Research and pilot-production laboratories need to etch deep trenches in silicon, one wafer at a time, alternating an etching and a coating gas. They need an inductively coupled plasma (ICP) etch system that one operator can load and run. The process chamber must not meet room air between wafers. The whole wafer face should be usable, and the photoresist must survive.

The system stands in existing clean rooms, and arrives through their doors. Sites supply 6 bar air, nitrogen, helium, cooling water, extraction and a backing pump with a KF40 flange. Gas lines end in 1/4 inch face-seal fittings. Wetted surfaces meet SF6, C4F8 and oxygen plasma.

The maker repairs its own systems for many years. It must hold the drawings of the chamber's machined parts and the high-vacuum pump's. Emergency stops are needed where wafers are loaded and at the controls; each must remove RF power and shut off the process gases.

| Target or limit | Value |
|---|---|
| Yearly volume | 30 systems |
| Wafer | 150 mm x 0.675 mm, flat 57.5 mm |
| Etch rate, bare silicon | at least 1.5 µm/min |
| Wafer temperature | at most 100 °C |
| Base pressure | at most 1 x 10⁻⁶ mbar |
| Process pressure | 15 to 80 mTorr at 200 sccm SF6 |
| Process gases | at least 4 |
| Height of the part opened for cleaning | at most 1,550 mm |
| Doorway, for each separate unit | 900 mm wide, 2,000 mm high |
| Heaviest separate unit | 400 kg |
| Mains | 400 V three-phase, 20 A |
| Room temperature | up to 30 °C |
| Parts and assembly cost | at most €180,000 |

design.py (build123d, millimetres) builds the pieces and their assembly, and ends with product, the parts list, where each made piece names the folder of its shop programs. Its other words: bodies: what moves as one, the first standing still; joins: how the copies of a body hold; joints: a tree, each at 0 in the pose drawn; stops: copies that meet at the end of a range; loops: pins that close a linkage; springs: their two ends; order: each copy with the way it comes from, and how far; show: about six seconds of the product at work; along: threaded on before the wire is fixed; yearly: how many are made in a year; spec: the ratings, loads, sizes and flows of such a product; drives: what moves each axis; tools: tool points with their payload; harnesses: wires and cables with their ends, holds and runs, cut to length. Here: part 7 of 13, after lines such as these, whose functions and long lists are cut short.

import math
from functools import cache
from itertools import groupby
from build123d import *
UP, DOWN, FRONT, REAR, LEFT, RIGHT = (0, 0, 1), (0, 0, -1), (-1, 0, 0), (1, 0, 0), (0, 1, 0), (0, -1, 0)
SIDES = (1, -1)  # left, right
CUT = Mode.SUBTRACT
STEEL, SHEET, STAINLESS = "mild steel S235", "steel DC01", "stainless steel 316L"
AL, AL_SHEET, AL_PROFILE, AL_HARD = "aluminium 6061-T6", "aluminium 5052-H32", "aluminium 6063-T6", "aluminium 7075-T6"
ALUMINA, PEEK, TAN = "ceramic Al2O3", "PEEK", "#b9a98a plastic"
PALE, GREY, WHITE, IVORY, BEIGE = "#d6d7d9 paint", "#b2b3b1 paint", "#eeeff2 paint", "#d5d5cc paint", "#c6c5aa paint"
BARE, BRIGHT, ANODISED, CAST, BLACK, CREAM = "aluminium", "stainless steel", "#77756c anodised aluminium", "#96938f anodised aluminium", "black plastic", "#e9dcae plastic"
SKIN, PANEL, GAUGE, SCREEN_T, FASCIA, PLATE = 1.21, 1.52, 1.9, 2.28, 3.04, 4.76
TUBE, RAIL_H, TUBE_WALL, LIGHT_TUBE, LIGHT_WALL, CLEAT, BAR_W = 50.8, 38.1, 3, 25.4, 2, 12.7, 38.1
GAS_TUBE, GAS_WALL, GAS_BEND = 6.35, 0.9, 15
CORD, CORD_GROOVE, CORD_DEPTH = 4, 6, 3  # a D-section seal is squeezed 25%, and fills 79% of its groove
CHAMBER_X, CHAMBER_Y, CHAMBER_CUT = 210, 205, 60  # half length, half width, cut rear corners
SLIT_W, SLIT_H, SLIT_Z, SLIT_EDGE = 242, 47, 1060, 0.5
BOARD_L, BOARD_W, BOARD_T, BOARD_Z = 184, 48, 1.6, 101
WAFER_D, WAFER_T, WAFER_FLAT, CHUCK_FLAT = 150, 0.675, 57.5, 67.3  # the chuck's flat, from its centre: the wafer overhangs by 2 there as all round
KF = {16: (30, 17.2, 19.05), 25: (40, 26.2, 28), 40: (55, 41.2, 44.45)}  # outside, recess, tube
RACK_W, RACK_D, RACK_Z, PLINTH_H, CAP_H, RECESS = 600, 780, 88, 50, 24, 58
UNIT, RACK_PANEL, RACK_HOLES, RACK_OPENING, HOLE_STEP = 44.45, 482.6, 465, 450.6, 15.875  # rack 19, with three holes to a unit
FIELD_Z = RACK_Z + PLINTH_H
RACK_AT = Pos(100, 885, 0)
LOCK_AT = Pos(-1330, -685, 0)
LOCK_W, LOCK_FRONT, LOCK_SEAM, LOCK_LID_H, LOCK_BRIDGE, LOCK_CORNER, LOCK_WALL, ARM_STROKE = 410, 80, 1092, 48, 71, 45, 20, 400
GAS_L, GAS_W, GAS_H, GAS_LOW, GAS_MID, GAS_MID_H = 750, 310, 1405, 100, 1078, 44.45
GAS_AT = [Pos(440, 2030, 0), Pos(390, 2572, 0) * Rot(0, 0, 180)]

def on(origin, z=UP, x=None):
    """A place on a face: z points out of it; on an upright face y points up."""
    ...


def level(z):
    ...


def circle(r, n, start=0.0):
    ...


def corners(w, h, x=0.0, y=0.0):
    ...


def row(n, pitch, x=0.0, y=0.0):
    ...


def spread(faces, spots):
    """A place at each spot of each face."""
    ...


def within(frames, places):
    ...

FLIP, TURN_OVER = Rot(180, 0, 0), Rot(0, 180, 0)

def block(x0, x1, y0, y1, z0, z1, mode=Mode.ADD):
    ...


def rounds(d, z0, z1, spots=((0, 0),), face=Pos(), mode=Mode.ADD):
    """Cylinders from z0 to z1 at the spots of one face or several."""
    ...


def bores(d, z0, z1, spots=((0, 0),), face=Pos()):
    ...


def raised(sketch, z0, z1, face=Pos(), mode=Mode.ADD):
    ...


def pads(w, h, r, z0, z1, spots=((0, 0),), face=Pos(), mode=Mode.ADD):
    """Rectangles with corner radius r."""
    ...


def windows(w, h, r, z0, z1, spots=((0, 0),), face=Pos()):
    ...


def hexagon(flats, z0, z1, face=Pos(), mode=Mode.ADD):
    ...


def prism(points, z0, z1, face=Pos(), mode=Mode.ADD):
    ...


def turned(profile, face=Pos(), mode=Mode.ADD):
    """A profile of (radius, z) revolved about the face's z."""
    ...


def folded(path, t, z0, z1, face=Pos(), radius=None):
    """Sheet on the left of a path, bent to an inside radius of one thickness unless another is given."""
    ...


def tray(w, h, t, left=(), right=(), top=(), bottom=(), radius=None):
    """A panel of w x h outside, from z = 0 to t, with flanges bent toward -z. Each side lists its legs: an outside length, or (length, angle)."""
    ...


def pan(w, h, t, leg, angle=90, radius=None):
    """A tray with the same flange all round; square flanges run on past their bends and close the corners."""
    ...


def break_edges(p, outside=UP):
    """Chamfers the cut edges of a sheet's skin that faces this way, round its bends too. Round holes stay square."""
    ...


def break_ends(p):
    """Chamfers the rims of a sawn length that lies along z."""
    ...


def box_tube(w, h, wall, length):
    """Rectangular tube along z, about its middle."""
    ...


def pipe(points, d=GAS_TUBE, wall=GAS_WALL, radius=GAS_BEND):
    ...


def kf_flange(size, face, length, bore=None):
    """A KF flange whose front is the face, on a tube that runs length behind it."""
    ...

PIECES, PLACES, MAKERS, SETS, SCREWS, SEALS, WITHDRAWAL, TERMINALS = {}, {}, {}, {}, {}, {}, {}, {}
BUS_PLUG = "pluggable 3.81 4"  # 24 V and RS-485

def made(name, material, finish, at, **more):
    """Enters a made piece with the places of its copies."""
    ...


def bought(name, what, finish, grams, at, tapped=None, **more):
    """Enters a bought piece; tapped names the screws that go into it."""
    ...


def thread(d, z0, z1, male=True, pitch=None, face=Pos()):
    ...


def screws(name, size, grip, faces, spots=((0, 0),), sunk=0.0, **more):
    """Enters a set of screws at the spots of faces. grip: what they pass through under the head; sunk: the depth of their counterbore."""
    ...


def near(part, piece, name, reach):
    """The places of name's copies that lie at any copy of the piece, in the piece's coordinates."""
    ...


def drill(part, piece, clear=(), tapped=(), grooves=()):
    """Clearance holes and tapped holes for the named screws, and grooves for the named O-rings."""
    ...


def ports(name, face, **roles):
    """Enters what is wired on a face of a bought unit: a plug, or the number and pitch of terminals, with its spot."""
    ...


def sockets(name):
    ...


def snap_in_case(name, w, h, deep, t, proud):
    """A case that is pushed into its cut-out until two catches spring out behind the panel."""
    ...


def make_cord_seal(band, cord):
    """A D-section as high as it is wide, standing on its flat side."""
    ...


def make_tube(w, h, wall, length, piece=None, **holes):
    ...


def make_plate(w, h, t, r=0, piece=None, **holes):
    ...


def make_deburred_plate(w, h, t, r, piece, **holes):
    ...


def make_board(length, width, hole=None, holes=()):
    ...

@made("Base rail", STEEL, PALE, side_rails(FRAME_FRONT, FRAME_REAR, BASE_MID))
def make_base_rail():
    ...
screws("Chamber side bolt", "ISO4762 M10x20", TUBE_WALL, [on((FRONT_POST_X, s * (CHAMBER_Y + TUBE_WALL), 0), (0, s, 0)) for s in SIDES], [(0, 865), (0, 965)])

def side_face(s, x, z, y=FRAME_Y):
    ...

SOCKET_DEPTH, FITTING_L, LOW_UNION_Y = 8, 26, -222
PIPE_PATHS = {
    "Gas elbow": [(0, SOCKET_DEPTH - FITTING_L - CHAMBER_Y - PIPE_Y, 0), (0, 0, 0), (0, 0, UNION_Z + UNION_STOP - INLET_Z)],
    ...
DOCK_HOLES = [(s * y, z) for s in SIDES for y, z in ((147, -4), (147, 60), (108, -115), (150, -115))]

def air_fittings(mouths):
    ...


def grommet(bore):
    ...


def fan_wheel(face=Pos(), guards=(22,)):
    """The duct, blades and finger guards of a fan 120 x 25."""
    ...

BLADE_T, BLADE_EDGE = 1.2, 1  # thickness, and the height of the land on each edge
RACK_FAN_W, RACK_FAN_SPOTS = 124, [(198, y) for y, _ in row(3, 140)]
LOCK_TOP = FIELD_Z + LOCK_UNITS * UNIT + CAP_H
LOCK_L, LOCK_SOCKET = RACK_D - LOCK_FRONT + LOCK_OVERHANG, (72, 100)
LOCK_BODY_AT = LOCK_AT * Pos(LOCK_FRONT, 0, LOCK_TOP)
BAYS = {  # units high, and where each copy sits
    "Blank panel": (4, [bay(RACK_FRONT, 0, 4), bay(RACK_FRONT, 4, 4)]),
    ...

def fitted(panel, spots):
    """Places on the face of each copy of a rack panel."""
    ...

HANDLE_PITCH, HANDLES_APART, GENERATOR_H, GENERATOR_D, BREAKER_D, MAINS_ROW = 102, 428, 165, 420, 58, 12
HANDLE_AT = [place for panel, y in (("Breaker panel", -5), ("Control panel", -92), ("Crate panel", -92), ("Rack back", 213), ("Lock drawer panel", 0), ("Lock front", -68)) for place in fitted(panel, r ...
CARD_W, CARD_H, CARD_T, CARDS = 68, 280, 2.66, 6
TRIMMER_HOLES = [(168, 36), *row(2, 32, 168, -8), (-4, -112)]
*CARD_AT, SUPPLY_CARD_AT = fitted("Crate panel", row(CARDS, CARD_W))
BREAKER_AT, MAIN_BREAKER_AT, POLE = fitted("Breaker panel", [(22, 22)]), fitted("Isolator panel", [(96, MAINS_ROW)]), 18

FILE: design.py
screws("Bond screw", "ISO7045 M6x8", 0, [PLACES["Pump shelf"][0] * Pos(60, 150, 6.35), *fitted("Lower socket panel", [(190, -120)])])
screws("Breaker screw", "ISO7045 M4x10", FASCIA, BREAKER_AT, row(2, 19 * POLE))
screws("Main breaker screw", "ISO7045 M4x10", FASCIA, MAIN_BREAKER_AT, row(2, 11 * POLE))
CUT_OUTS = {}


def cut_outs(part, piece, t):
    """The holes that a panel's bought parts sit in: a diameter, or a width and height."""
    for name, size in CUT_OUTS.items():
        for place in near(part, piece, name, 0.5):
            windows(*size, 0, -t, 0, face=place) if isinstance(size, tuple) else bores(size, -t, 0, face=place)


def make_rack_panel(name, opening=None, clear=(), tapped=(), holes=()):
    with BuildPart() as p:
        pads(RACK_PANEL, BAYS[name][0] * UNIT - 0.8, 1.5, 0, FASCIA)  # rack 19
        if opening:
            windows(*opening, 3, 0, FASCIA)
        cut_outs(p, name, FASCIA)
        if holes:
            bores(6, 0, FASCIA, holes)
        drill(p, name, clear=["Rack panel screw", *clear], tapped=tapped)
    return p.part

def rack_panel(name, finish=IVORY):
    return made(name, AL_SHEET, finish, BAYS[name][1])


@rack_panel("Blank panel")
def make_blank_panel():
    return make_rack_panel("Blank panel")


@rack_panel("Crate panel")
def make_crate_panel():
    return make_rack_panel("Crate panel", (CARDS * CARD_W - 6, CARD_H - 24), ["Handle screw"], ["Card screw"])


@rack_panel("Controller panel")
def make_controller_panel():
    return make_rack_panel("Controller panel")


@rack_panel("Control panel")
def make_control_panel():
    return make_rack_panel("Control panel", clear=["Handle screw"], holes=TRIMMER_HOLES)


@rack_panel("Breaker panel")
def make_breaker_panel():
    return make_rack_panel("Breaker panel", clear=["Handle screw", "Breaker screw"])


@rack_panel("Lower socket panel", WHITE)
def make_lower_socket_panel():
    return make_rack_panel("Lower socket panel", tapped=["Rack data screw", "Bond screw"])


@rack_panel("Middle socket panel", WHITE)
def make_middle_socket_panel():
    return make_rack_panel("Middle socket panel")


@rack_panel("Upper socket panel", WHITE)
def make_upper_socket_panel():
    return make_rack_panel("Upper socket panel")


@rack_panel("Rack back", WHITE)
def make_rack_back():
    return make_rack_panel("Rack back", clear=["Handle screw"])


@rack_panel("Isolator panel", WHITE)
def make_isolator_panel():
    return make_rack_panel("Isolator panel", clear=["Main breaker screw"])


@rack_panel("Lock drawer panel")
def make_lock_drawer_panel():
    return make_rack_panel("Lock drawer panel", clear=["Handle screw"])


@rack_panel("Lock front")
def make_lock_front():
    return make_rack_panel("Lock front", clear=["Handle screw"])


@rack_panel("Lock back")
def make_lock_back():
    return make_rack_panel("Lock back")


def make_fascia(name, w, *through, holes=()):
    with BuildPart() as p:
        pads(w - 0.6, CARD_H, 1, 0, CARD_T)
        cut_outs(p, name, CARD_T)
        for hole in holes:
            bores(6, 0, CARD_T, [hole])
        drill(p, name, clear=through)
    return p.part


@made("Card front", AL_SHEET, IVORY, CARD_AT)
def make_card_front():
    return make_fascia("Card front", CARD_W, "Card screw")


@made("Supply front", AL_SHEET, IVORY, SUPPLY_CARD_AT)
def make_supply_front():
    return make_fascia("Supply front", CARD_W, "Card screw")


@bought("Rack handle", "bow handle, 102 centres, M4", BLACK, 35, HANDLE_AT, tapped="Handle screw")
def make_rack_handle():
    half = HANDLE_PITCH / 2
    with BuildPart() as p:
        prism([(-half - 6, 0), (-half - 6, 42, 14), (half + 6, 42, 14), (half + 6, 0), (half - 6, 0), (half - 6, 32, 5), (6 - half, 32, 5), (6 - half, 0)], -6, 6, on((0, 0, 0), REAR))
        drill(p, "Rack handle", tapped=["Handle screw"])
    return p.part


ports("Generator", level(-GENERATOR_D) * TURN_OVER, mains=("C19", 170, 40), control=("D-sub 9", -80, 30), output=("mould", -148, 30))


@bought("Generator", "RF generator 13.56 MHz 1000 W, 230 V 1800 W, rack 19 4U", "#bfc0bc paint", 18000, BAYS["Generator"][1])
def make_generator():
    with BuildPart() as p:
        pads(RACK_PANEL, 4 * UNIT - 0.8, 1.5, 0, FASCIA)
        pads(430, GENERATOR_H, 2, -GENERATOR_D, 0)
        sockets("Generator")
        pads(420, 128, 2, FASCIA, FASCIA + 2, [(0, 20)])
        windows(3, 76, 0, FASCIA - 6, FASCIA + 2, row(15, 6, 69, 22))  # air inlet
        windows(50, 14, 1, FASCIA, FASCIA + 2, [(157, 24)])  # display
        rounds(10, FASCIA, FASCIA + 6, row(3, 20, 157, -10))
        rounds(8, FASCIA, FASCIA + 4, [(-32, 12)])  # the front plate's screw
        drill(p, "Generator", clear=["Rack panel screw"])
    return p.part


def make_breakers(name, poles, screw):
    with BuildPart() as p:
        pads((poles + 2) * POLE, 82, 1, -BREAKER_D, -FASCIA)
        sockets(name)
        pads(POLE - 0.6, 45, 0, -FASCIA, 6, row(poles, POLE))
        drill(p, name, tapped=[screw])
    return p.part


def make_toggles(poles):
    with BuildPart() as p:
        pads(poles * POLE - 2, 10, 0, 6, 7, [(0, -8)])
        pads(11, 9, 1, 7, 17, row(poles, POLE, y=-11))
    return p.part


BREAKERS, MAIN_BREAKER = "18 circuit breakers 6 to 16 A on a rail with brackets", "main breaker 4-pole 20 A with 30 mA residual-current trip, on a rail with brackets"
CUT_OUTS.update({"Breaker row": (18 * POLE + 1, 46), "Main breaker": (10 * POLE + 1, 46)})
ports("Breaker row", level(-BREAKER_D) * TURN_OVER, line=((4, 9), -130, 28), load=((9, 9), 90, -28))
ports("Main breaker", level(-BREAKER_D) * TURN_OVER, line=((4, 9), 60, 28), load=((4, 9), -10, -28), control=((4, 9), -70, -28))
bought("Breaker row", BREAKERS, "#cfcfc6 plastic", 2300, BREAKER_AT, tapped="Breaker screw")(lambda: make_breakers("Breaker row", 18, "Breaker screw"))
bought("Breaker toggles", BREAKERS, "#22242e plastic", 20, BREAKER_AT)(lambda: make_toggles(18))
bought("Main breaker", MAIN_BREAKER, "#cfcfc6 plastic", 1200, MAIN_BREAKER_AT, tapped="Main breaker screw")(lambda: make_breakers("Main breaker", 10, "Main breaker screw"))
bought("Main breaker toggles", MAIN_BREAKER, "#22242e plastic", 12, MAIN_BREAKER_AT)(lambda: make_toggles(10))


# ---------------------------------------------------------------- inside the rack

SHELF_L, SHELF_W, SHELF_LIP = RACK_D - 2 * (RECESS + 5), RACK_W - 30, 24
WINDOW_L, WINDOW_W, WINDOW_X = 90, 400, SHELF_L / 2 - 95  # for air and cables
SHELF_AT = [RACK_AT * Pos(RACK_D / 2, 0, FIELD_Z + z) for z in (4 * UNIT + 46, 17 * UNIT - GENERATOR_H / 2, 28 * UNIT)]  # their tops
TRANSFORMER_AT, BIAS_GENERATOR_AT, PUMP_DRIVE_AT = RACK_AT * Pos(300, 0, FIELD_Z), SHELF_AT[0] * Pos(-70, 120), SHELF_AT[0] * Pos(-85, -120)
MOUNTING_RAIL_AT, MOUNTING_RAIL_L = SHELF_AT[2] * Pos(40, 0), 500
screws("Shelf screw", "ISO4762 M5x12", GAUGE, within(SHELF_AT, [on((e * (SHELF_L / 2 - GAUGE), 0, -14), (-e, 0, 0)) for e in SIDES]), row(2, SHELF_W - 44))
screws("Transformer bolt", "ISO4762 M6x16", 4, TRANSFORMER_AT * level(4), corners(170, 200))
screws("Generator foot screw", "ISO7045 M4x10", GAUGE, BIAS_GENERATOR_AT * level(-GAUGE) * FLIP, row(2, 320))
screws("Pump drive screw", "ISO7045 M4x10", GAUGE, PUMP_DRIVE_AT * level(-GAUGE) * FLIP, row(2, 290))
screws("Earth screw", "ISO7045 M4x10", 0, SHELF_AT[2] * Pos(130, 30))
screws("Mounting rail screw", "ISO7045 M4x10", 1, MOUNTING_RAIL_AT * level(1), circle(MOUNTING_RAIL_L / 2 - 12, 2, 90))


@made("Rack shelf", SHEET, "zinc steel", within(SHELF_AT, level(-GAUGE)))
def make_rack_shelf():
    with BuildPart() as p:
        pan(SHELF_L, SHELF_W, GAUGE, SHELF_LIP)
        windows(WINDOW_L, WINDOW_W, 20, 0, GAUGE, [(WINDOW_X, 0)])
        windows(SHELF_L + 2, 12, 0, -SHELF_LIP, GAUGE - SHELF_LIP + 10, [(0, s * RACK_HOLES / 2) for s in SIDES])  # the lips clear the tips of the panel screws
        windows(40, WINDOW_W, 10, 0, GAUGE, [(40 - SHELF_L / 2, 0)])  # brings fresh air to the units' fronts
        drill(p, "Rack shelf", clear=["Shelf screw", "Generator foot screw", "Pump drive screw"], tapped=["Mounting rail screw", "Earth screw"])
    return p.part


ports("Rack fan", on((-RACK_FAN_W / 2 - 2.5, 0, 6), FRONT), line=((2, 5), -25, 0))

@bought("Rack fan", "snap-in fan 120 with two finger guards, 24 V 7 W, 170 m3/h, 80 Pa", BLACK, 260, spread(PLACES["Rack plinth"][0] * level(PLATE), RACK_FAN_SPOTS))
def make_rack_fan():
    """The three blow room air in through the plinth, and its only way out is up through the shelves to the louvres: 275 m3/h, which 1.4 kW warm by 15 K."""
    with BuildPart() as p:
        snap_in_case("Rack fan", RACK_FAN_W, RACK_FAN_W, 14, PLATE, 11)
        fan_wheel(level(-14), (0, 22))
    return p.part


WINDING_L, HALF_RACK_H, HALF_RACK_L = 160, 128, {"Bias generator": 380, "Pump drive": 350}
ports("Transformer", on((WINDING_L / 2, 0, 100), REAR), line=((3, 5), -25, 0), load=((3, 5), 25, 0))


@bought("Transformer", "isolating transformer 400 V to 230 V, 3000 W", "#4a4d50 paint", 30000, TRANSFORMER_AT)
def make_transformer():
    with BuildPart() as p:
        pads(195, 240, 4, 0, 4)
        pads(90, 240, 2, 4, 196)  # core
        pads(WINDING_L, 150, 30, 44, 156)
        sockets("Transformer")
        drill(p, "Transformer", clear=["Transformer bolt"])
    return p.part


HALF_RACK_BACK = {name: on((length / 2, 0, HALF_RACK_H / 2), REAR) for name, length in HALF_RACK_L.items()}
for unit, back in HALF_RACK_BACK.items():
    ports(unit, back, mains=("C13", 78, 40), control=("D-sub 9", 32, 40), output=("mould", 32, -20), service=("D-sub 15", 78, -20), head=("D-sub 9", 78, 10))
ports("Pump drive", HALF_RACK_BACK["Pump drive"], bearings=("mould", 32, 10))


def make_half_rack_unit(name, screw):
    with BuildPart() as p:
        pads(HALF_RACK_L[name], 214, 3, 0, HALF_RACK_H)
        windows(3, 80, 0, -4, 0, row(14, 7, -40), HALF_RACK_BACK[name])  # air outlet
        sockets(name)
        drill(p, name, tapped=[screw])
    return p.part


@bought("Bias generator", "RF generator 13.56 MHz 300 W, 230 V 600 W, half rack 3U", IVORY, 9000, BIAS_GENERATOR_AT, tapped="Generator foot screw")
def make_bias_generator():
    return make_half_rack_unit("Bias generator", "Generator foot screw")


@bought("Pump drive", "turbopump drive and magnetic bearing controller, 230 V 900 W, half rack 3U", IVORY, 8000, PUMP_DRIVE_AT, tapped="Pump drive screw")
def make_pump_drive():
    return make_half_rack_unit("Pump drive", "Pump drive screw")


@bought("Mounting rail", "top-hat rail 35 x 7.5 x 500, IEC 60715", "zinc steel", 180, MOUNTING_RAIL_AT)
def make_mounting_rail():
    half = [(17.5, 6.5), (13.5, 6.5), (13.5, 0)]
    with BuildPart() as p:
        folded([(-x, z) for x, z in half] + half[::-1], 1, -MOUNTING_RAIL_L / 2, MOUNTING_RAIL_L / 2, on((0, 0, 0), RIGHT))
        drill(p, "Mounting rail", clear=["Mounting rail screw"])
    return p.part


def make_rail_unit(name):
    """Two catches spring under the rail's lips."""
    length, width, high = RAIL_UNITS[name][3]
    half = [(17.8, 2), (16.7, 4.5), (16.7, 6.5), (17.6, 6.5), (17.6, 7.5)]
    with BuildPart() as p:
        pads(length, width, 1, 2, 0.7 * high)
        pads(0.6 * length, width, 1, 0.7 * high, high)
        prism(half + [(-x, z) for x, z in half[::-1]], -width, width, on((0, 0, 0), RIGHT), CUT)
        sockets(name)
    return p.part


RAIL_UNITS = {  # what it is, grams, place along the rail, sizes
    "Contactor": ("contactor 4-pole 25 A, coil 24 V 5 W", 540, -195, (85, 45, 100)),
    "Safety relay": ("safety relay, two channels, two safety contacts 8 A, 24 V 2 W", 190, -150, (99, 22.5, 118)),
    "Power supply": ("power supply 230 V to 24 V 20 A", 1400, -85, (125, 85, 132)),
    "Chuck supply": ("bipolar chuck supply 24 V to 2 x 2 kV, 10 W", 900, 10, (120, 80, 110)),
    "Terminal row": ("30 rail terminals 2.5 mm2 with earth terminals and end stops", 350, 145, (60, 165, 50)),
}
RAIL_BACK, RAIL_FRONT, RAIL_TOP = {}, {}, {}
for unit, (kind, weight, along, (across, _, tall)) in RAIL_UNITS.items():
    bought(unit, kind, "#9a9c9e plastic", weight, MOUNTING_RAIL_AT * Pos(0, along))(lambda unit=unit: make_rail_unit(unit))
    RAIL_BACK[unit], RAIL_FRONT[unit], RAIL_TOP[unit] = on((across / 2, 0, tall / 2), REAR), on((-across / 2, 0, tall / 2), FRONT), level(tall)
ports("Contactor", RAIL_BACK["Contactor"], line=((4, 9), 0, 0))
ports("Contactor", RAIL_FRONT["Contactor"], load=((4, 9), 0, 0))
ports("Contactor", RAIL_TOP["Contactor"], control=((2, 5), 0, 0))
ports("Safety relay", RAIL_TOP["Safety relay"], control=((7, 5), 0, 0))
ports("Safety relay", RAIL_BACK["Safety relay"], drives=((2, 6), 0, 0))
ports("Power supply", RAIL_TOP["Power supply"], line=((3, 6), 0, 0))
ports("Power supply", RAIL_BACK["Power supply"], load=((4, 6), -20, 0))
ports("Chuck supply", RAIL_TOP["Chuck supply"], control=((3, 5), 15, -20))
ports("Chuck supply", RAIL_BACK["Chuck supply"], output=("mould", -10, 5))
ports("Terminal row", RAIL_FRONT["Terminal row"], switched=((9, 5), -45, 0), control=((7, 5), 20, 0))
ports("Terminal row", RAIL_TOP["Terminal row"] * Rot(0, 0, 90), frame=((1, 6), -76, 0), earth=((1, 6), -66, 0), supply=((3, 5), -40, 0))
ports("Terminal row", RAIL_BACK["Terminal row"], pump=((4, 5), 38, 0), **{role: ((3, 5), x, 0) for role, (x, _) in zip(("heater", "outlets", "bias", "drive", "primary", "secondary"), row(6, 18, -28))})
ports("Terminal row", RAIL_BACK["Terminal row"], generator=((3, 5), 60, 0))

BUS = "GND BUS_A BUS_B"
CAGE_AT, CAGE_W, CAGE_H, CAGE_D, CRATE_BOARD_L, CRATE_BOARD_W, BOARD_RIM = BAYS["Crate panel"][1][0], 412, 160, 166, 368, 130, 10
CRATE_BOARD_AT, CRATE_HOLES = CAGE_AT * level(-CAGE_D) * TURN_OVER, corners(CRATE_BOARD_L - 168, CRATE_BOARD_W - BOARD_RIM)
BUS_PORTS = {22: 0.4, 23: 0.4, 18: 0.5, 12: 1.6, 24: 0.5, 19: 0.2, 7: 1.2, 20: 0.5, 8: 0.1, 9: 1.2, 15: 0.3}  # rear socket: amps at 24 V
LINKED = (9, 7, 12, 18, 22)  # the sockets that the cards serve: gas cabinets, lock, coil match, air manifold; the others are on the crate's own bus
STOPPED = (22, 12, 7, 9)  # the sockets whose 24 V comes through the safety relay: air manifold and dump valve, lock, gas cabinets
LINES = {k: f"GND BUS{k}_A BUS{k}_B" if k in LINKED else BUS for k in BUS_PORTS}
LOOPS = {18: " +24V RF_PERMIT", 12: " STOP2 STOP3"}
SIGNAL_PORTS = {11: "+24V ALARM_RUN ALARM_OK GND", 26: "+24V CHILLER_RUN CHILLER_OK GND", 27: "+24V PUMP_RUN PUMP_OK GND", 13: "STOP3 STOP4", 14: "FEED14 GAS_OPEN VENT_OPEN", 28: "+24V ABATE_RUN ABATE_OK GND"}
HEADERS = {"Crate board": {  # of each board: place and nets. Those that serve a rear socket bear its number.
    "J1": ((-159, 30), "VIN VIN GND GND"),
    "J2": ((-146, -44), "PANEL GND STOP1 STOP4 START READY CHUCK_ON"),
    "J3": ((-160, 0), "+24V GND KEY11 KEY12"),
    "J4": ((-118, -44), f"RF_PERMIT {BUS}"),
    "J5": ((-98, -44), BUS),
    "J6": ((82, -44), f"RF_PERMIT {BUS}"),
    "J30": ((112, -44), f"PANEL {BUS} STOP1 STOP2 KEY1 KEY2 KEY3 KEY4 KEY5 THROTTLE"),
    "J31": ((148, -44), "GND KEY6 KEY7 KEY8 KEY9 KEY10 START"),
    "J32": ((18, -44), "FANS GND"),
    "J33": ((-144, 38), "VIN DRIVES"),  # out to the safety relay's second contact, and back
    **{f"J{k}": (at, f"FEED{k} {LINES[k]}{LOOPS.get(k, '')}") for k, at in zip(BUS_PORTS, row(len(BUS_PORTS), 27, 10, 41))},
    **{f"J{k}": (at, nets) for (k, nets), at in zip(SIGNAL_PORTS.items(), row(len(SIGNAL_PORTS), 26, -8, -44))},
}}
SAFETY_HEADERS = "J2", "J4", "J6", "J13", "J14", "J18"  # stop loop, RF permit, gas and vent valves
PLANT_HEADERS = "J11", "J26", "J27", "J28"  # alarm, chiller, backing pump, abatement
screws("Crate board screw", "ISO7045 M3x8", BOARD_T, CRATE_BOARD_AT * level(BOARD_T), CRATE_HOLES)


@made("Card cage", AL_SHEET, IVORY, CAGE_AT)
def make_card_cage():
    with BuildPart() as p:
        folded([(-CAGE_W / 2, 0), (-CAGE_W / 2, -CAGE_D), (CAGE_W / 2, -CAGE_D), (CAGE_W / 2, 0)], SCREEN_T, -CAGE_H / 2, CAGE_H / 2, on((0, 0, 0), RIGHT))
        windows(CRATE_BOARD_L + 2, CRATE_BOARD_W - 2 * BOARD_RIM, 4, -CAGE_D, SCREEN_T - CAGE_D)
        drill(p, "Card cage", tapped=["Crate board screw"])
    return p.part


LINK_CARD_L, LINK_CARD_W, CARD_PLAY, GROOVE_W, GROOVE_DEPTH, GUIDE_W, GUIDE_T = 160, 100, 0.4, 2.2, 2.5, 101.6, 9.525  # Eurocard, IEC 60297
CARD_END, CARD_SLOTS, CARD_PINS = FASCIA - CARD_PLAY - LINK_CARD_L, [x for x, _ in row(CARDS, CARD_W)], (BOARD_T / 2 + 1.27, 10)


@made("Card guide", AL, IVORY, [CAGE_AT * on((0, y, CARD_END), (0, s, 0), (-s, 0, 0)) for s, y in ((1, GROOVE_DEPTH - LINK_CARD_W / 2), (-1, LINK_CARD_W / 2 + CARD_PLAY - GROOVE_DEPTH))])
def make_card_guide():
    """The cards slide home against the ends of its grooves, and their fronts keep them there."""
    with BuildPart() as p:
        block(SCREEN_T - CAGE_W / 2, CAGE_W / 2 - SCREEN_T, -3.5, GUIDE_W - 3.5, -GUIDE_T, 0)
        with BuildSketch():
            with Locations(*[(x, GUIDE_W / 2 - 0.4) for x in CARD_SLOTS]):
                SlotOverall(GUIDE_W, GROOVE_W, rotation=90)
        extrude(amount=-GROOVE_DEPTH, mode=CUT)
    return p.part


@made("Link card", "FR4", "green plastic", [CAGE_AT * on((x - BOARD_T / 2, 0, CARD_END + LINK_CARD_L / 2), REAR, DOWN) for x in CARD_SLOTS[:len(LINKED)]])
def make_link_card():
    """Plugs into the crate board, and runs the line to one module."""
    return make_board(LINK_CARD_L, LINK_CARD_W)


CARD_SOCKETS = [(-x - CARD_PINS[0], CARD_PINS[1]) for x in CARD_SLOTS[:len(LINKED)]]


@bought("Card socket", "pin socket 1 x 6, pitch 2.54, gold contacts 3 A", BLACK, 0.5, within(spread(CRATE_BOARD_AT, CARD_SOCKETS), FLIP))
def make_card_socket():
    with BuildPart() as p:
        pads(2.54, 6 * 2.54, 0, 0, 8.5)
        windows(0.9, 0.9, 0, 2, 8.5, row(6, 2.54), Rot(0, 0, 90))
    return p.part


LACING_D, LACING_W, LACING_REACH = 7.938, 380, 145
PIPE_PATHS["Lacing bar"] = [(s * LACING_W / 2, 0, z) for s, z in ((-1, 0), (-1, LACING_REACH), (1, LACING_REACH), (1, 0))]


@made("Lacing bar", AL, IVORY, CRATE_BOARD_AT)
def make_lacing_bar():
    """The cables are laced to it, so that they don't hang on their plugs."""
    with BuildPart() as p:
        pipe(PIPE_PATHS["Lacing bar"], LACING_D, 0, 2 * GAS_BEND)
    return p.part


@made("Crate board", "FR4", "green plastic", CRATE_BOARD_AT)
def make_crate_board():
    return make_board(CRATE_BOARD_L, CRATE_BOARD_W, 3.2, CRATE_HOLES)


# ---------------------------------------------------------------- load lock

LOCK_H, LOCK_FLOOR, LID_L = LOCK_SEAM - LOCK_TOP, 16, LOCK_L - LOCK_BRIDGE
LOCK_SLIT_AT = on((LOCK_L, 0, SLIT_Z - LOCK_TOP), REAR)
LID_AXIS = (LID_L + 18, 0, LOCK_H + 28)
LID_HINGE_AT = spread(LOCK_BODY_AT * Pos(*LID_AXIS), circle(120, 2, 90))
STAGE_AT, STAGE_TOP, BLADE_T, BLADE_SEAT = LOCK_BODY_AT * Pos(135, 0, LOCK_FLOOR), SLIT_Z - 4 - LOCK_TOP - LOCK_FLOOR, 3, 1.9
BLADE_REACH = LOCK_L + CHAMBER_X - ARM_STROKE - 135  # the wafer's middle, from the carriage
LID_HINGE, STAGE = "counterbalanced torque hinge 30 Nm with stop and slotted eye", "vacuum lead screw stage, stroke 400, stepper 24 V 20 W, encoder and home switch"
screws("Lid hinge foot screw", "ISO4762 M6x16", 6, within(LID_HINGE_AT, level(-22)), [(12, 30), (12, -30)])
screws("Lid hinge leaf screw", "ISO4762 M6x16", 5, within(LID_HINGE_AT, on((-13, 0, 0), REAR)), row(2, 60))
screws("Stage screw", "ISO4762 M5x12", 6, STAGE_AT * level(6), corners(ARM_STROKE, 64, ARM_STROKE / 2)[::3])
LOCK_PUMP_AT, LOCK_VENT_AT, LOCK_GAUGE_AT, LOCK_RELIEF_AT = (LOCK_BODY_AT * Pos(*at) * FLIP for at in ((150, -110), (270, -110), (440, 75), (250, 110)))
LOCK_SLIT, LOCK_SLIT_DROP, LOCK_EDGE, LOCK_NOSE = (222, 32, 8), 3, 2, 16
DOCK_SEAL, DOCK_CORD, DOCK_GROOVE, DOCK_DEPTH, LID_GRIP = (320, SLIT_H + 6, 10), 2.5, 3.6, 1.9, (260, 20)
DOCK_SPIGOT, SPIGOT_L = (SLIT_W - 0.1, SLIT_H - 0.1, 8), 4  # enters the chamber's slit, and so sets the arm on the chuck's axis
screws("Blade screw", "ISO7380 M4x8", BLADE_T, STAGE_AT * level(STAGE_TOP + BLADE_T), row(2, 30))


def lock_plan(length):
    return [(0, LOCK_W / 2, LOCK_NOSE), (0, -LOCK_W / 2, LOCK_NOSE), (length, -LOCK_W / 2, 3), (length, LOCK_W / 2, 3)]


def seal_band(w, h, r, width, x=0.0):
    with BuildSketch() as s:
        with Locations((x, 0)):
            RectangleRounded(w + width, h + width, r + width / 2)
            RectangleRounded(w - width, h - width, r - width / 2, mode=CUT)
    return s.sketch


def lock_seal_band(width):
    return seal_band(LID_L - 24, LOCK_W - 24, LOCK_CORNER - 12, width, LID_L / 2)


@made("Lock body", AL, BARE, LOCK_BODY_AT)
def make_lock_body():
    with BuildPart() as p:
        prism(lock_plan(LOCK_L), 0, LOCK_H)
        chamfer(p.edges().group_by(Axis.Z)[-1], LOCK_EDGE)
        windows(LID_L - 2 * LOCK_WALL, LOCK_W - 2 * LOCK_WALL, LOCK_CORNER - LOCK_WALL, LOCK_FLOOR, LOCK_H, [(LID_L / 2, 0)])
        pads(*DOCK_SPIGOT, 0, SPIGOT_L, face=LOCK_SLIT_AT)
        chamfer(p.edges().group_by(Axis.X)[-1], 1)
        windows(*LOCK_SLIT, -LOCK_BRIDGE - LOCK_WALL, SPIGOT_L, [(0, -LOCK_SLIT_DROP)], LOCK_SLIT_AT)
        chamfer(p.faces().sort_by(Axis.X)[-1].inner_wires()[0].edges(), SLIT_EDGE)
        raised(seal_band(*DOCK_SEAL, DOCK_GROOVE), -DOCK_DEPTH, 0, LOCK_SLIT_AT, CUT)
        chamfer(p.edges(Select.LAST).group_by(Axis.X)[-1], 0.2)
        bores(10, -LOCK_BRIDGE - LOCK_WALL, 0, DOCK_HOLES[::4], LOCK_SLIT_AT)
        bores(25, 0, LOCK_FLOOR, [LOCK_SOCKET])
        for d, port in ((25, LOCK_PUMP_AT), (10, LOCK_VENT_AT), (10, LOCK_GAUGE_AT), (16, LOCK_RELIEF_AT)):
            bores(d, -LOCK_FLOOR, 0, face=LOCK_BODY_AT.inverse() * port)
        drill(p, "Lock body", tapped=["Lock body bolt", "Lid hinge foot screw", "Stage screw", "Lid clamp screw"])
    return p.part


@bought("Dock seal", "FKM D-section cord ring 2.5 x 2.5 x 730", "black rubber", 7, LOCK_BODY_AT * LOCK_SLIT_AT * level(-DOCK_DEPTH), material="rubber FKM")
def make_dock_seal():
    return make_cord_seal(seal_band(*DOCK_SEAL, DOCK_CORD), DOCK_CORD)


LOCK_PUMP_LEADS, NITROGEN_LEADS, NITROGEN_INLET = on((0, -24, 105), RIGHT), on((0, -14, 45), RIGHT), on((24, 0, 14), REAR)
PLACES["Vacuum switch"].append(LOCK_GAUGE_AT)
PLACES["Relief valve"].append(LOCK_RELIEF_AT)
PLACES["Hermetic socket"].append(LOCK_BODY_AT * Pos(*LOCK_SOCKET) * FLIP)


@bought("Lock pump valve", "solenoid angle valve, M25 x 1.5 with O-ring to KF25, spring shut, 24 V 8 W", BARE, 900, LOCK_PUMP_AT, threads=[thread(25, 0, -12, pitch=1.5)])
def make_lock_pump_valve():
    outlet = on((50, 0, 40), REAR)
    with BuildPart() as p:
        turned([(0, -12), (12.5, -12), (12.5, 0), (18, 0), (18, 64), (24, 64), (24, 125, 4), (0, 125)])
        pads(48, 48, 6, 12, 64)
        kf_flange(25, outlet, 30)
        bores(KF[25][2] - 4, -50, -3, face=outlet)
        bores(19, -12, 52)
    return p.part


@bought("Nitrogen valve", "solenoid nitrogen valve with check valve, M10 x 1 with O-ring, push-in 4, 24 V 2 W", BARE, 130, LOCK_VENT_AT, threads=[thread(10, 0, -10, pitch=1)])
def make_nitrogen_valve():
    """The first vents the lock, the second purges the gas lines."""
    with BuildPart() as p:
        turned([(0, -10), (5, -10), (5, 24), (14, 24), (14, 58, 2), (0, 58)])
        pads(24, 24, 2, 0, 24)
        air_fittings([NITROGEN_INLET])
        bores(2.5, -24, 0, face=NITROGEN_INLET)
        bores(4, -10, 17)
    return p.part


DRAWER_L, DRAWER_W, DRAWER_SIDE, DRAWER_LIP, ARM_DRIVE_H = 260, 400, 70, 25, 36
DRAWER_AT = [LOCK_AT * Pos(RECESS + DRAWER_L / 2, 0, FIELD_Z + 14 + 3 * UNIT * k) for k in (0, 1)]  # their floors
ARM_DRIVE_AT, LOCK_BOARD_AT = DRAWER_AT[0] * Pos(0, 90), DRAWER_AT[1] * Pos(0, -90)
LOCK_BOARD_HOLES = [(x, s * (LINK_CARD_W - BOARD_RIM) / 2) for x, s in ((-65, 1), (65, 1), (0, -1))]
HEADERS["Lock board"] = {
    "J1": ((60, 28), f"VIN {BUS} STOP2 STOP3"),
    "J2": ((62, -8), f"FUSED {BUS}"),
    "J3": ((-45, -30), "+24V PUMP VENT GND PRESSURE VACUUM_OK STOP2 STOP3"),
}
ports("Arm drive", level(ARM_DRIVE_H), control=(BUS_PLUG, 40, -20), motor=("D-sub 9", -40, 20))
screws("Arm drive screw", "ISO7045 M4x10", 2, ARM_DRIVE_AT * level(2), row(2, 134))
screws("Lock board screw", "ISO7045 M3x8", BOARD_T, LOCK_BOARD_AT * level(BOARD_T), LOCK_BOARD_HOLES)


@made("Lock drawer", AL_SHEET, IVORY, within(DRAWER_AT, FLIP))
def make_lock_drawer():
    """The lower one carries the arm's drive, the upper one the lock's board over its window."""
    with BuildPart() as p:
        tray(DRAWER_L, DRAWER_W, SCREEN_T, right=[DRAWER_LIP], top=[DRAWER_SIDE], bottom=[DRAWER_SIDE])
        windows(LINK_CARD_L + 2, LINK_CARD_W - 2 * BOARD_RIM, 4, -SCREEN_T, 0, face=PLACES["Lock drawer"][1].inverse() * LOCK_BOARD_AT)
        drill(p, "Lock drawer", tapped=["Arm drive screw", "Lock board screw"])
    return p.part


@made("Lock board", "FR4", "green plastic", LOCK_BOARD_AT)
def make_lock_board():
    return make_board(LINK_CARD_L, LINK_CARD_W, 3.2, LOCK_BOARD_HOLES)


@bought("Arm drive", "stepper controller 24 V 2 A with encoder and home inputs and RS-485", "#3a3b3c paint", 380, ARM_DRIVE_AT)
def make_arm_drive():
    with BuildPart() as p:
        pads(148, 80, 3, 0, 2)
        pads(120, 80, 2, 2, ARM_DRIVE_H)
        sockets("Arm drive")
        drill(p, "Arm drive", clear=["Arm drive screw"])
    return p.part


@made("Lock lid", AL, BARE, LOCK_BODY_AT * level(LOCK_H))
def make_lock_lid():
    with BuildPart() as p:
        prism(lock_plan(LID_L), 0, LOCK_LID_H)
        fillet(p.edges().group_by(Axis.Z)[-1], LOCK_EDGE)
        windows(LID_L - 2 * LOCK_WALL, LOCK_W - 2 * LOCK_WALL, LOCK_CORNER - LOCK_WALL, 0, LOCK_LID_H - 15, [(LID_L / 2, 0)])
        raised(lock_seal_band(CORD_GROOVE), 0, CORD_DEPTH, mode=CUT)
        windows(*LID_GRIP, 8, -8, 0, face=on((0, 0, LOCK_LID_H / 2), FRONT))  # finger grip
        drill(p, "Lock lid", tapped=["Lid hinge leaf screw"])
    return p.part


@bought("Lock lid seal", "FKM D-section cord ring 4 x 4 x 1950, 60 Shore", "black rubber", 50, within(PLACES["Lock lid"], level(CORD_DEPTH) * FLIP), material="rubber FKM")
def make_lock_lid_seal():
    return make_cord_seal(lock_seal_band(CORD), CORD)


LID_OPEN, LID_FLOAT, LID_NIP = 70, CORD - CORD_DEPTH, 0.2  # the vented lid rises on its seal, until the clamp leaves that only a nip


@bought("Lid hinge foot", LID_HINGE, BRIGHT, 300, LID_HINGE_AT)
def make_lid_hinge_foot():
    across = on((0, 0, 0), RIGHT)
    with BuildPart() as p:
        block(-10, 36, -38, 38, -28, -22)
        for y in (-22, 10.2):
            prism([(-10, -22), (10, -22), (10, 10, 9), (-10, 10, 9)], y, y + 11.8, across)
        rounds(10, -22, 22, face=across)
        block(14, 26, -10, 10, -22, -4)  # stop
        drill(p, "Lid hinge foot", clear=["Lid hinge foot screw"])
    return p.part


@bought("Lid hinge leaf", LID_HINGE, BRIGHT, 200, LID_HINGE_AT)
def make_lid_hinge_leaf():
    across = on((0, 0, 0), RIGHT)
    with BuildPart() as p:
        block(-18, -13, -38, 38, -12, 12)
        block(-14, 0, -10, 10, -9, 9)
        rounds(22, -10, 10, face=across)
        pads(24, 8, 0, -10, 10, [(12, 0)], across * Rot(0, 0, LID_OPEN))
        windows(10.04, 10.04 + LID_FLOAT, 5, -10, 10, [(0, -LID_FLOAT / 2)], across)
        drill(p, "Lid hinge leaf", clear=["Lid hinge leaf screw"])
    return p.part


@bought("Arm stage", STAGE, BARE, 2200, STAGE_AT)
def make_arm_stage():
    with BuildPart() as p:
        block(-35, ARM_STROKE + 35, -38, 38, 0, 6)
        block(-25, ARM_STROKE + 25, -10, 10, 6, 12)
        for x in (-35, ARM_STROKE + 25):
            block(x, x + 10, -22, 22, 6, STAGE_TOP - 3)
        rounds(8, -25, ARM_STROKE + 25, face=on((0, 0, 19), REAR))
        pads(42, 42, 5, -90, -35, face=on((0, 0, 22), REAR))
        drill(p, "Arm stage", clear=["Stage screw"])
    return p.part


@bought("Arm carriage", STAGE, BRIGHT, 250, STAGE_AT, tapped="Blade screw")
def make_arm_carriage():
    with BuildPart() as p:
        block(-25, 25, -22, 22, 7, STAGE_TOP)
        block(-25, 25, -10.03, 10.03, 6, 12.03, CUT)
        bores(8.06, -25, 25, face=on((0, 0, 19), REAR))
        drill(p, "Arm carriage", tapped=["Blade screw"])
    return p.part


@made("Arm blade", ALUMINA, CREAM, STAGE_AT * level(STAGE_TOP))
def make_arm_blade():
    """The wafer lies in a pocket, whose lead-in centres it."""
    pocket, tip = WAFER_D / 2 + 0.2, BLADE_REACH + 80
    half = [(-24, 28, 4), (BLADE_REACH - 135, 28, 20), (BLADE_REACH - 85, 48, 20), (tip, 48, 8), (tip, 23, 4), (BLADE_REACH - 24, 23, 15)]
    with BuildPart() as p:
        prism(half + [(x, -y, r) for x, y, r in half[::-1]], 0, BLADE_T)
        turned([(0, BLADE_SEAT), (pocket, BLADE_SEAT), (pocket, BLADE_SEAT + 0.4), (pocket + 0.7, BLADE_T), (0, BLADE_T)], Pos(BLADE_REACH, 0), CUT)
        drill(p, "Arm blade", clear=["Blade screw"])
    return p.part


# ---------------------------------------------------------------- gas cabinets: the controls are on the right, the services at the front

LEG_X, LEG_Y, GAS_INSIDE_L, GAS_INSIDE_W = (GAS_L - LIGHT_TUBE) / 2, (GAS_W - LIGHT_TUBE) / 2, GAS_L - 2 * LIGHT_TUBE, GAS_W - 2 * LIGHT_TUBE
GAS_FLOOR, GAS_DECK = GAS_LOW + LIGHT_TUBE, GAS_MID + GAS_MID_H
GAS_BAY_MID, GAS_BAY_H, GAS_HEAD_MID = (GAS_FLOOR + GAS_MID) / 2, GAS_MID - GAS_FLOOR, (GAS_DECK + GAS_H - LIGHT_TUBE) / 2
GAS_RAILS_Z = (GAS_LOW + LIGHT_TUBE / 2, GAS_H - LIGHT_TUBE / 2)
GAS_DOOR_W, GAS_DOOR_H, GAS_DOOR_D, HINGE_D, HINGE_L = GAS_INSIDE_L + 16, GAS_BAY_H + 20, 16, 12, 35
GAS_SERVICE_AT, GAS_END_AT = (within(GAS_AT, on((e * (GAS_INSIDE_L / 2 - t), 0, GAS_BAY_MID), (e, 0, 0))) for e, t in ((-1, FASCIA), (1, GAUGE)))
GAS_SERVICE_FACE, GAS_HEAD_AT = within(GAS_SERVICE_AT, level(FASCIA)), within(GAS_AT, side_face(-1, 0, GAS_HEAD_MID, GAS_W / 2))
GAS_DOOR_AT, DOOR_LIFT = within(GAS_AT, [side_face(s, 0, GAS_BAY_MID, GAS_W / 2 + GAS_DOOR_D - SKIN) for s in SIDES]), 10
DOOR_HOOK_AT = spread(within(GAS_DOOR_AT, level(SKIN - GAS_DOOR_D)), [(0, GAS_DOOR_H / 2 - SKIN), (0, -GAS_DOOR_H / 2)])
WIDE_FRONT, SEQUENCER_W, KEY_FRONT_W = 256, 142, 66
SEQUENCER_AT, KEY_FRONT_AT = spread(GAS_HEAD_AT, [(-KEY_FRONT_W / 2, 0)]), spread(GAS_HEAD_AT, [(SEQUENCER_W / 2, 0)])
WIDE_FRONT_AT = within(GAS_HEAD_AT, [Rot(0, 0, a) * Pos((WIDE_FRONT + SEQUENCER_W + KEY_FRONT_W) / 2, 0) for a in (180, 0)])
SEQUENCER_FACE = within(SEQUENCER_AT, level(CARD_T))
HEAD_END_AT, HEAD_BACK_AT = within(GAS_AT, [on((e * GAS_L / 2, 0, GAS_HEAD_MID), (e, 0, 0)) for e in SIDES]), within(GAS_AT, side_face(1, 0, GAS_HEAD_MID, GAS_W / 2))
GAS_SCREW_AT = spread(within(spread(SEQUENCER_AT, row(2, 72)) + KEY_FRONT_AT + spread(WIDE_FRONT_AT, [*row(2, WIDE_FRONT - 72), (-20, 0)]), level(CARD_T)), circle(CARD_H / 2 - 5, 2, 90))
SCREWS["Gas front screw"] = 4, 8, CARD_T, 0
SEQUENCER_BUTTONS, VALVE_LAMPS, FAULT_LAMP, DISPLAY, DISPLAY_PINS = [(-37, 82)] + row(4, 35, y=-33) + row(4, 35, y=-58), row(7, 17.5), (-12, 82), (4, 46), (-28, 16)
DISPLAY_AT, SPACERS_APART, BUSH_L = spread(SEQUENCER_FACE, [DISPLAY]), 214, 14
SEQUENCER_HOLES = circle(SPACERS_APART / 2, 2, 90)
GAS_LINE_Y, GAS_INLETS, GAS_RISE = -72, (-228, -276, -324), 242  # three lines, and plugged ports for three more above them
STICK_AXIS, STICK_L, STICK_END, PAN_Z, DECK_Z = 12, 345, FASCIA - GAS_INSIDE_L / 2, GAS_FLOOR - 8, GAS_MID + 8
STICK_AT = within(GAS_AT, [on((SOCKET_DEPTH - GAS_INSIDE_L / 2, GAS_LINE_Y - STICK_AXIS, GAS_BAY_MID + z), LEFT, REAR) for z in GAS_INLETS])
STICK_SOCKET, GAS_SOCKET_AT = Pos(205, 0, 128), within(GAS_AT, Pos(-40, 40, PAN_Z) * FLIP)
STICK_TAIL, MIXER_D, MIXER_SEAT, MIXER_TOP, MIXER_FLOOR, MIXER_END = STICK_L + 30, 25.4, 7, 78, -52, -76
MIXER_SPOT = (SOCKET_DEPTH - GAS_INSIDE_L / 2 + STICK_TAIL + MIXER_SEAT, GAS_LINE_Y)
MIXER_AT = within(GAS_AT, Pos(*MIXER_SPOT, GAS_BAY_MID + GAS_INLETS[1]))
DECK_GROMMET_AT, DOOR_SWITCH_OUT = Pos(-40, -20), GAS_DOOR_D - SKIN - 1.5
DOOR_SWITCH_L = DOOR_SWITCH_OUT + LIGHT_TUBE + SCREEN_T + 6
DOOR_SWITCH_AT = within(GAS_AT, [side_face(s, -200, GAS_MID - 14, GAS_W / 2 + DOOR_SWITCH_OUT) for s in SIDES])
DECK_WAYS = {"J1": (5, 0, 5.4), "J2": (-4, -3, 6), "J3": (-2, 5, 3)}  # the header that each loom comes from: its spot in the grommet, and its diameter
PLACES["Hose grommet"] += within(GAS_AT, Pos(*MIXER_SPOT, PAN_Z))
PLACES["Inlet fitting"].append(MIXER_AT[0] * level(MIXER_TOP))
PLACES["Nitrogen valve"].append(MIXER_AT[1] * level(MIXER_TOP))
HEADERS["Sequencer board"] = {
    "J1": ((-46, -102), f"VIN {BUS}"),
    "J2": ((30, -102), f"FUSED {BUS} PERMIT V1 V2 V3 V4 V5 V6 V7"),
    "J3": ((-22, -102), "KEYED PERMIT"),
    "J4": ((-54, -16), "+24V KEYED"),
}
screws("Stick screw", "ISO4762 M4x12", 6, within(STICK_AT, level(6)), [(24, 13), (STICK_L - 6, -13)])
screws("Display screw", "ISO7045 M3x8", CARD_T, DISPLAY_AT, corners(108, 29))
screws("Spacer screw", "ISO7380 M4x8", CARD_T, SEQUENCER_FACE, SEQUENCER_HOLES)
screws("Head panel screw", "ISO7045 M4x10", SKIN, spread(within(HEAD_END_AT, level(SKIN)), corners(GAS_INSIDE_W - 10, CARD_H - 10)) + spread(within(HEAD_BACK_AT, level(SKIN)), corners(2 * WIDE_FRONT + SEQUENCER_W + KEY_FRONT_W - 72, CARD_H - 10)))


def long_rails(z):
    return within(GAS_AT, [on((0, s * LEG_Y, z), (s, 0, 0)) for s in SIDES])


def short_rails(z):
    return within(GAS_AT, [on((e * LEG_X, 0, z), (0, e, 0)) for e in SIDES])


@made("Gas leg", STEEL, GREY, spread(within(GAS_AT, level(GAS_H / 2)), corners(2 * LEG_X, 2 * LEG_Y)))
def make_gas_leg():
    return make_tube(LIGHT_TUBE, LIGHT_TUBE, LIGHT_WALL, GAS_H)


@made("Gas low rail", STEEL, GREY, long_rails(GAS_RAILS_Z[0]))
def make_gas_low_rail():
    return make_tube(LIGHT_TUBE, LIGHT_TUBE, LIGHT_WALL, GAS_INSIDE_L)


@made("Gas middle rail", STEEL, GREY, long_rails(GAS_MID + GAS_MID_H / 2))
def make_gas_middle_rail():
    with BuildPart() as p:
        box_tube(LIGHT_TUBE, GAS_MID_H, LIGHT_WALL, GAS_INSIDE_L)
        break_ends(p)
        bores(7, -2 * LIGHT_WALL, 0, face=on((LIGHT_TUBE / 2, 0, 116), REAR))
        drill(p, "Gas middle rail", tapped=["Gas front screw"])
    return p.part


@made("Gas top rail", STEEL, GREY, long_rails(GAS_RAILS_Z[1]))
def make_gas_top_rail():
    return make_tube(LIGHT_TUBE, LIGHT_TUBE, LIGHT_WALL, GAS_INSIDE_L, "Gas top rail", tapped=["Gas front screw"])


@made("Gas low tie", STEEL, GREY, short_rails(GAS_RAILS_Z[0]) + within(GAS_AT, on((LEG_X, 0, 880), LEFT)))
def make_gas_low_tie():
    return make_tube(LIGHT_TUBE, LIGHT_TUBE, LIGHT_WALL, GAS_INSIDE_W)


@made("Gas middle tie", STEEL, GREY, short_rails(GAS_MID + GAS_MID_H / 2))
def make_gas_middle_tie():
    return make_tube(LIGHT_TUBE, GAS_MID_H, LIGHT_WALL, GAS_INSIDE_W, "Gas middle tie", tapped=["Head panel screw"])


@made("Gas top tie", STEEL, GREY, short_rails(GAS_RAILS_Z[1]))
def make_gas_top_tie():
    return make_tube(LIGHT_TUBE, LIGHT_TUBE, LIGHT_WALL, GAS_INSIDE_W, "Gas top tie", tapped=["Head panel screw"])


@made("Gas floor", SHEET, GREY, within(GAS_AT, level(PAN_Z + SCREEN_T) * FLIP))
def make_gas_floor():
    with BuildPart() as p:
        pads(GAS_INSIDE_L, GAS_INSIDE_W, 0, 0, SCREEN_T)
        windows(8, 30, 3.9, 0, SCREEN_T, row(3, 20, 230))  # the extract's air comes in here, by grommet and gland, and a seventh round the doors: 40 m3/h leave the bay 100 Pa under the room
        bores(26, 0, SCREEN_T, face=near(p, "Gas floor", "Hose grommet", 1))
        cut_outs(p, "Gas floor", SCREEN_T)
        break_edges(p)
    return p.part


@made("Gas deck", SHEET, GREY, within(GAS_AT, level(DECK_Z)))
def make_gas_deck():
    """Welded to the frame all round, it shuts the electronics off from the gas"""
    with BuildPart() as p:
        tray(GAS_INSIDE_L, GAS_INSIDE_W, SCREEN_T, top=[36], bottom=[36])
        windows(2 * FASCIA + 1, GAS_W, 0, -36, GAS_MID + 0.5 - DECK_Z, row(2, GAS_INSIDE_L))  # the flanges clear the end walls
        bores(26, 0, SCREEN_T, face=DECK_GROMMET_AT)
        bores(8, -DOOR_SWITCH_L, 0, face=near(p, "Gas deck", "Door switch", DOOR_SWITCH_L))
    return p.part


@bought("Deck grommet", "sealing grommet for hole 26, three cables", "black rubber", 6, within(GAS_AT, level(DECK_Z) * DECK_GROMMET_AT), material="rubber NBR")
def make_deck_grommet():
    with BuildPart() as p:
        grommet(0)
        for x, y, d in DECK_WAYS.values():
            bores(d, -2, SCREEN_T + 2, [(x, y)])
    return p.part


@bought("Door switch", "inductive proximity switch M8 x 0.75, two-wire, 24 V", BRIGHT, 16, DOOR_SWITCH_AT, threads=[thread(8, 0, 6 - DOOR_SWITCH_L, pitch=0.75)])
def make_door_switch():
    with BuildPart() as p:
        rounds(8, -DOOR_SWITCH_L, 0)
        hexagon(10, -DOOR_SWITCH_L, 6 - DOOR_SWITCH_L)
    return p.part


STICK_PLATE_L, STICK_PLATE_H = STICK_L + 25, 300


@made("Stick plate", SHEET, GREY, within(GAS_AT, side_face(-1, STICK_END + STICK_PLATE_L / 2, PAN_Z + SCREEN_T + STICK_PLATE_H / 2, STICK_AXIS - GAS_LINE_Y)))
def make_stick_plate():
    return make_plate(STICK_PLATE_L, STICK_PLATE_H, FASCIA, 3, "Stick plate", tapped=["Stick screw"])

@bought("Gas stick", "gas stick 1/4, 316L: filter, two solenoid valves and a mass flow controller 300 sccm with RS-485, 24 V 8 W", BRIGHT, 2400, STICK_AT, material=STAINLESS)
def make_gas_stick():
    line = on((0, 0, STICK_AXIS), REAR)
    with BuildPart() as p:
        block(18, STICK_L, -19, 19, 0, 6)
        block(30, STICK_L - 14, -19, 19, 6, 2 * STICK_AXIS)
        rounds(GAS_TUBE, 0, STICK_TAIL, face=line)  # weld end 6.35
        rounds(24, 2 * STICK_AXIS, 78, [(55, 0)])  # filter
        for x in (110, 300):
            turned([(0, 24), (16, 24), (16, 32), (9, 36), (9, 44), (15, 44), (15, 90, 3), (0, 90)], Pos(x, 0))  # valve
        pads(105, 36, 3, 2 * STICK_AXIS, STICK_SOCKET.position.Z - 8, [(STICK_SOCKET.position.X, 0)])  # flow controller
        rounds(12, -8, 0, face=STICK_SOCKET)
        bores(4.6, 0, STICK_TAIL, face=line)
        drill(p, "Gas stick", clear=["Stick screw"])
    return p.part


@made("Gas manifold", STAINLESS, BRIGHT, MIXER_AT)
def make_gas_manifold():
    """Mixes the three sticks' gases. Nitrogen sweeps the far cabinet's from the top, and that one's outlet the near cabinet's"""
    side, sockets_at = on((0, 0, 0), FRONT), [(0, z - GAS_INLETS[1]) for z in GAS_INLETS]
    with BuildPart() as p:
        turned([(2.3, MIXER_END), (GAS_TUBE / 2, MIXER_END), (GAS_TUBE / 2, MIXER_END + 12), (MIXER_D / 2, MIXER_END + 16), (MIXER_D / 2, MIXER_TOP), (5, MIXER_TOP), (5, MIXER_TOP - 13), (4.5, MIXER_TOP - 13),
                (4.5, MIXER_FLOOR), (2.3, MIXER_FLOOR - 1.3)])  # weld end 6.35
        bores(GAS_TUBE + 0.05, MIXER_SEAT, MIXER_D, sockets_at, side)
        bores(4.6, 0, MIXER_SEAT, sockets_at, side)
    return p.part


GAS_ROOF_R = 3


@made("Gas roof", SHEET, PALE, within(GAS_AT, level(GAS_H)))
def make_gas_roof():
    with BuildPart() as p:
        pads(GAS_L, GAS_W, GAS_ROOF_R, 0, PANEL)
        break_edges(p)
        break_edges(p, DOWN)
    return p.part


def make_gas_wall(name, t):
    with BuildPart() as p:
        pads(GAS_INSIDE_W + 20, GAS_BAY_H, 0, 0, t)
        pads(GAS_INSIDE_W - 5, GAS_BAY_H + 10, 0, 0, t)  # laps the ties past their round corners
        cut_outs(p, name, t)
    return p.part


@made("Gas service wall", SHEET, IVORY, GAS_SERVICE_AT)
def make_gas_service_wall():
    return make_gas_wall("Gas service wall", FASCIA)


@made("Gas end wall", SHEET, IVORY, GAS_END_AT)
def make_gas_end_wall():
    return make_gas_wall("Gas end wall", GAUGE)


@made("Gas door", SHEET, "#d0d4db paint", GAS_DOOR_AT)
def make_gas_door():
    """Each long side hangs by its flanges on two hooks, and lifts off."""
    with BuildPart() as p:
        pan(GAS_DOOR_W, GAS_DOOR_H, SKIN, GAS_DOOR_D)
        break_edges(p)
        for hook in near(p, "Gas door", "Door hook", 1):
            windows(PLATE + 0.4, 2 * SKIN + 2, 0, 3.8, 9.2, face=hook)
    return p.part


@made("Door hook", STEEL, GREY, DOOR_HOOK_AT)
def make_door_hook():
    with BuildPart() as p:
        prism([(0, -8), (12, -8), (12, 0), (9, 0), (9, 13, 1.5), (4, 13, 1.5), (4, 0), (0, 0)], -PLATE / 2, PLATE / 2, Rot(0, -90, 0))
    return p.part


@made("Head end panel", SHEET, IVORY, HEAD_END_AT)
def make_head_end_panel():
    return make_deburred_plate(GAS_INSIDE_W + 8, CARD_H, SKIN, 2, "Head end panel", clear=["Head panel screw"])


@made("Head back panel", SHEET, PALE, HEAD_BACK_AT)
def make_head_back_panel():
    return make_deburred_plate(GAS_INSIDE_L + 20, CARD_H, SKIN, 2, "Head back panel", clear=["Head panel screw"])


@made("Wide front", AL_SHEET, PALE, WIDE_FRONT_AT)
def make_wide_front():
    return make_fascia("Wide front", WIDE_FRONT, "Gas front screw")
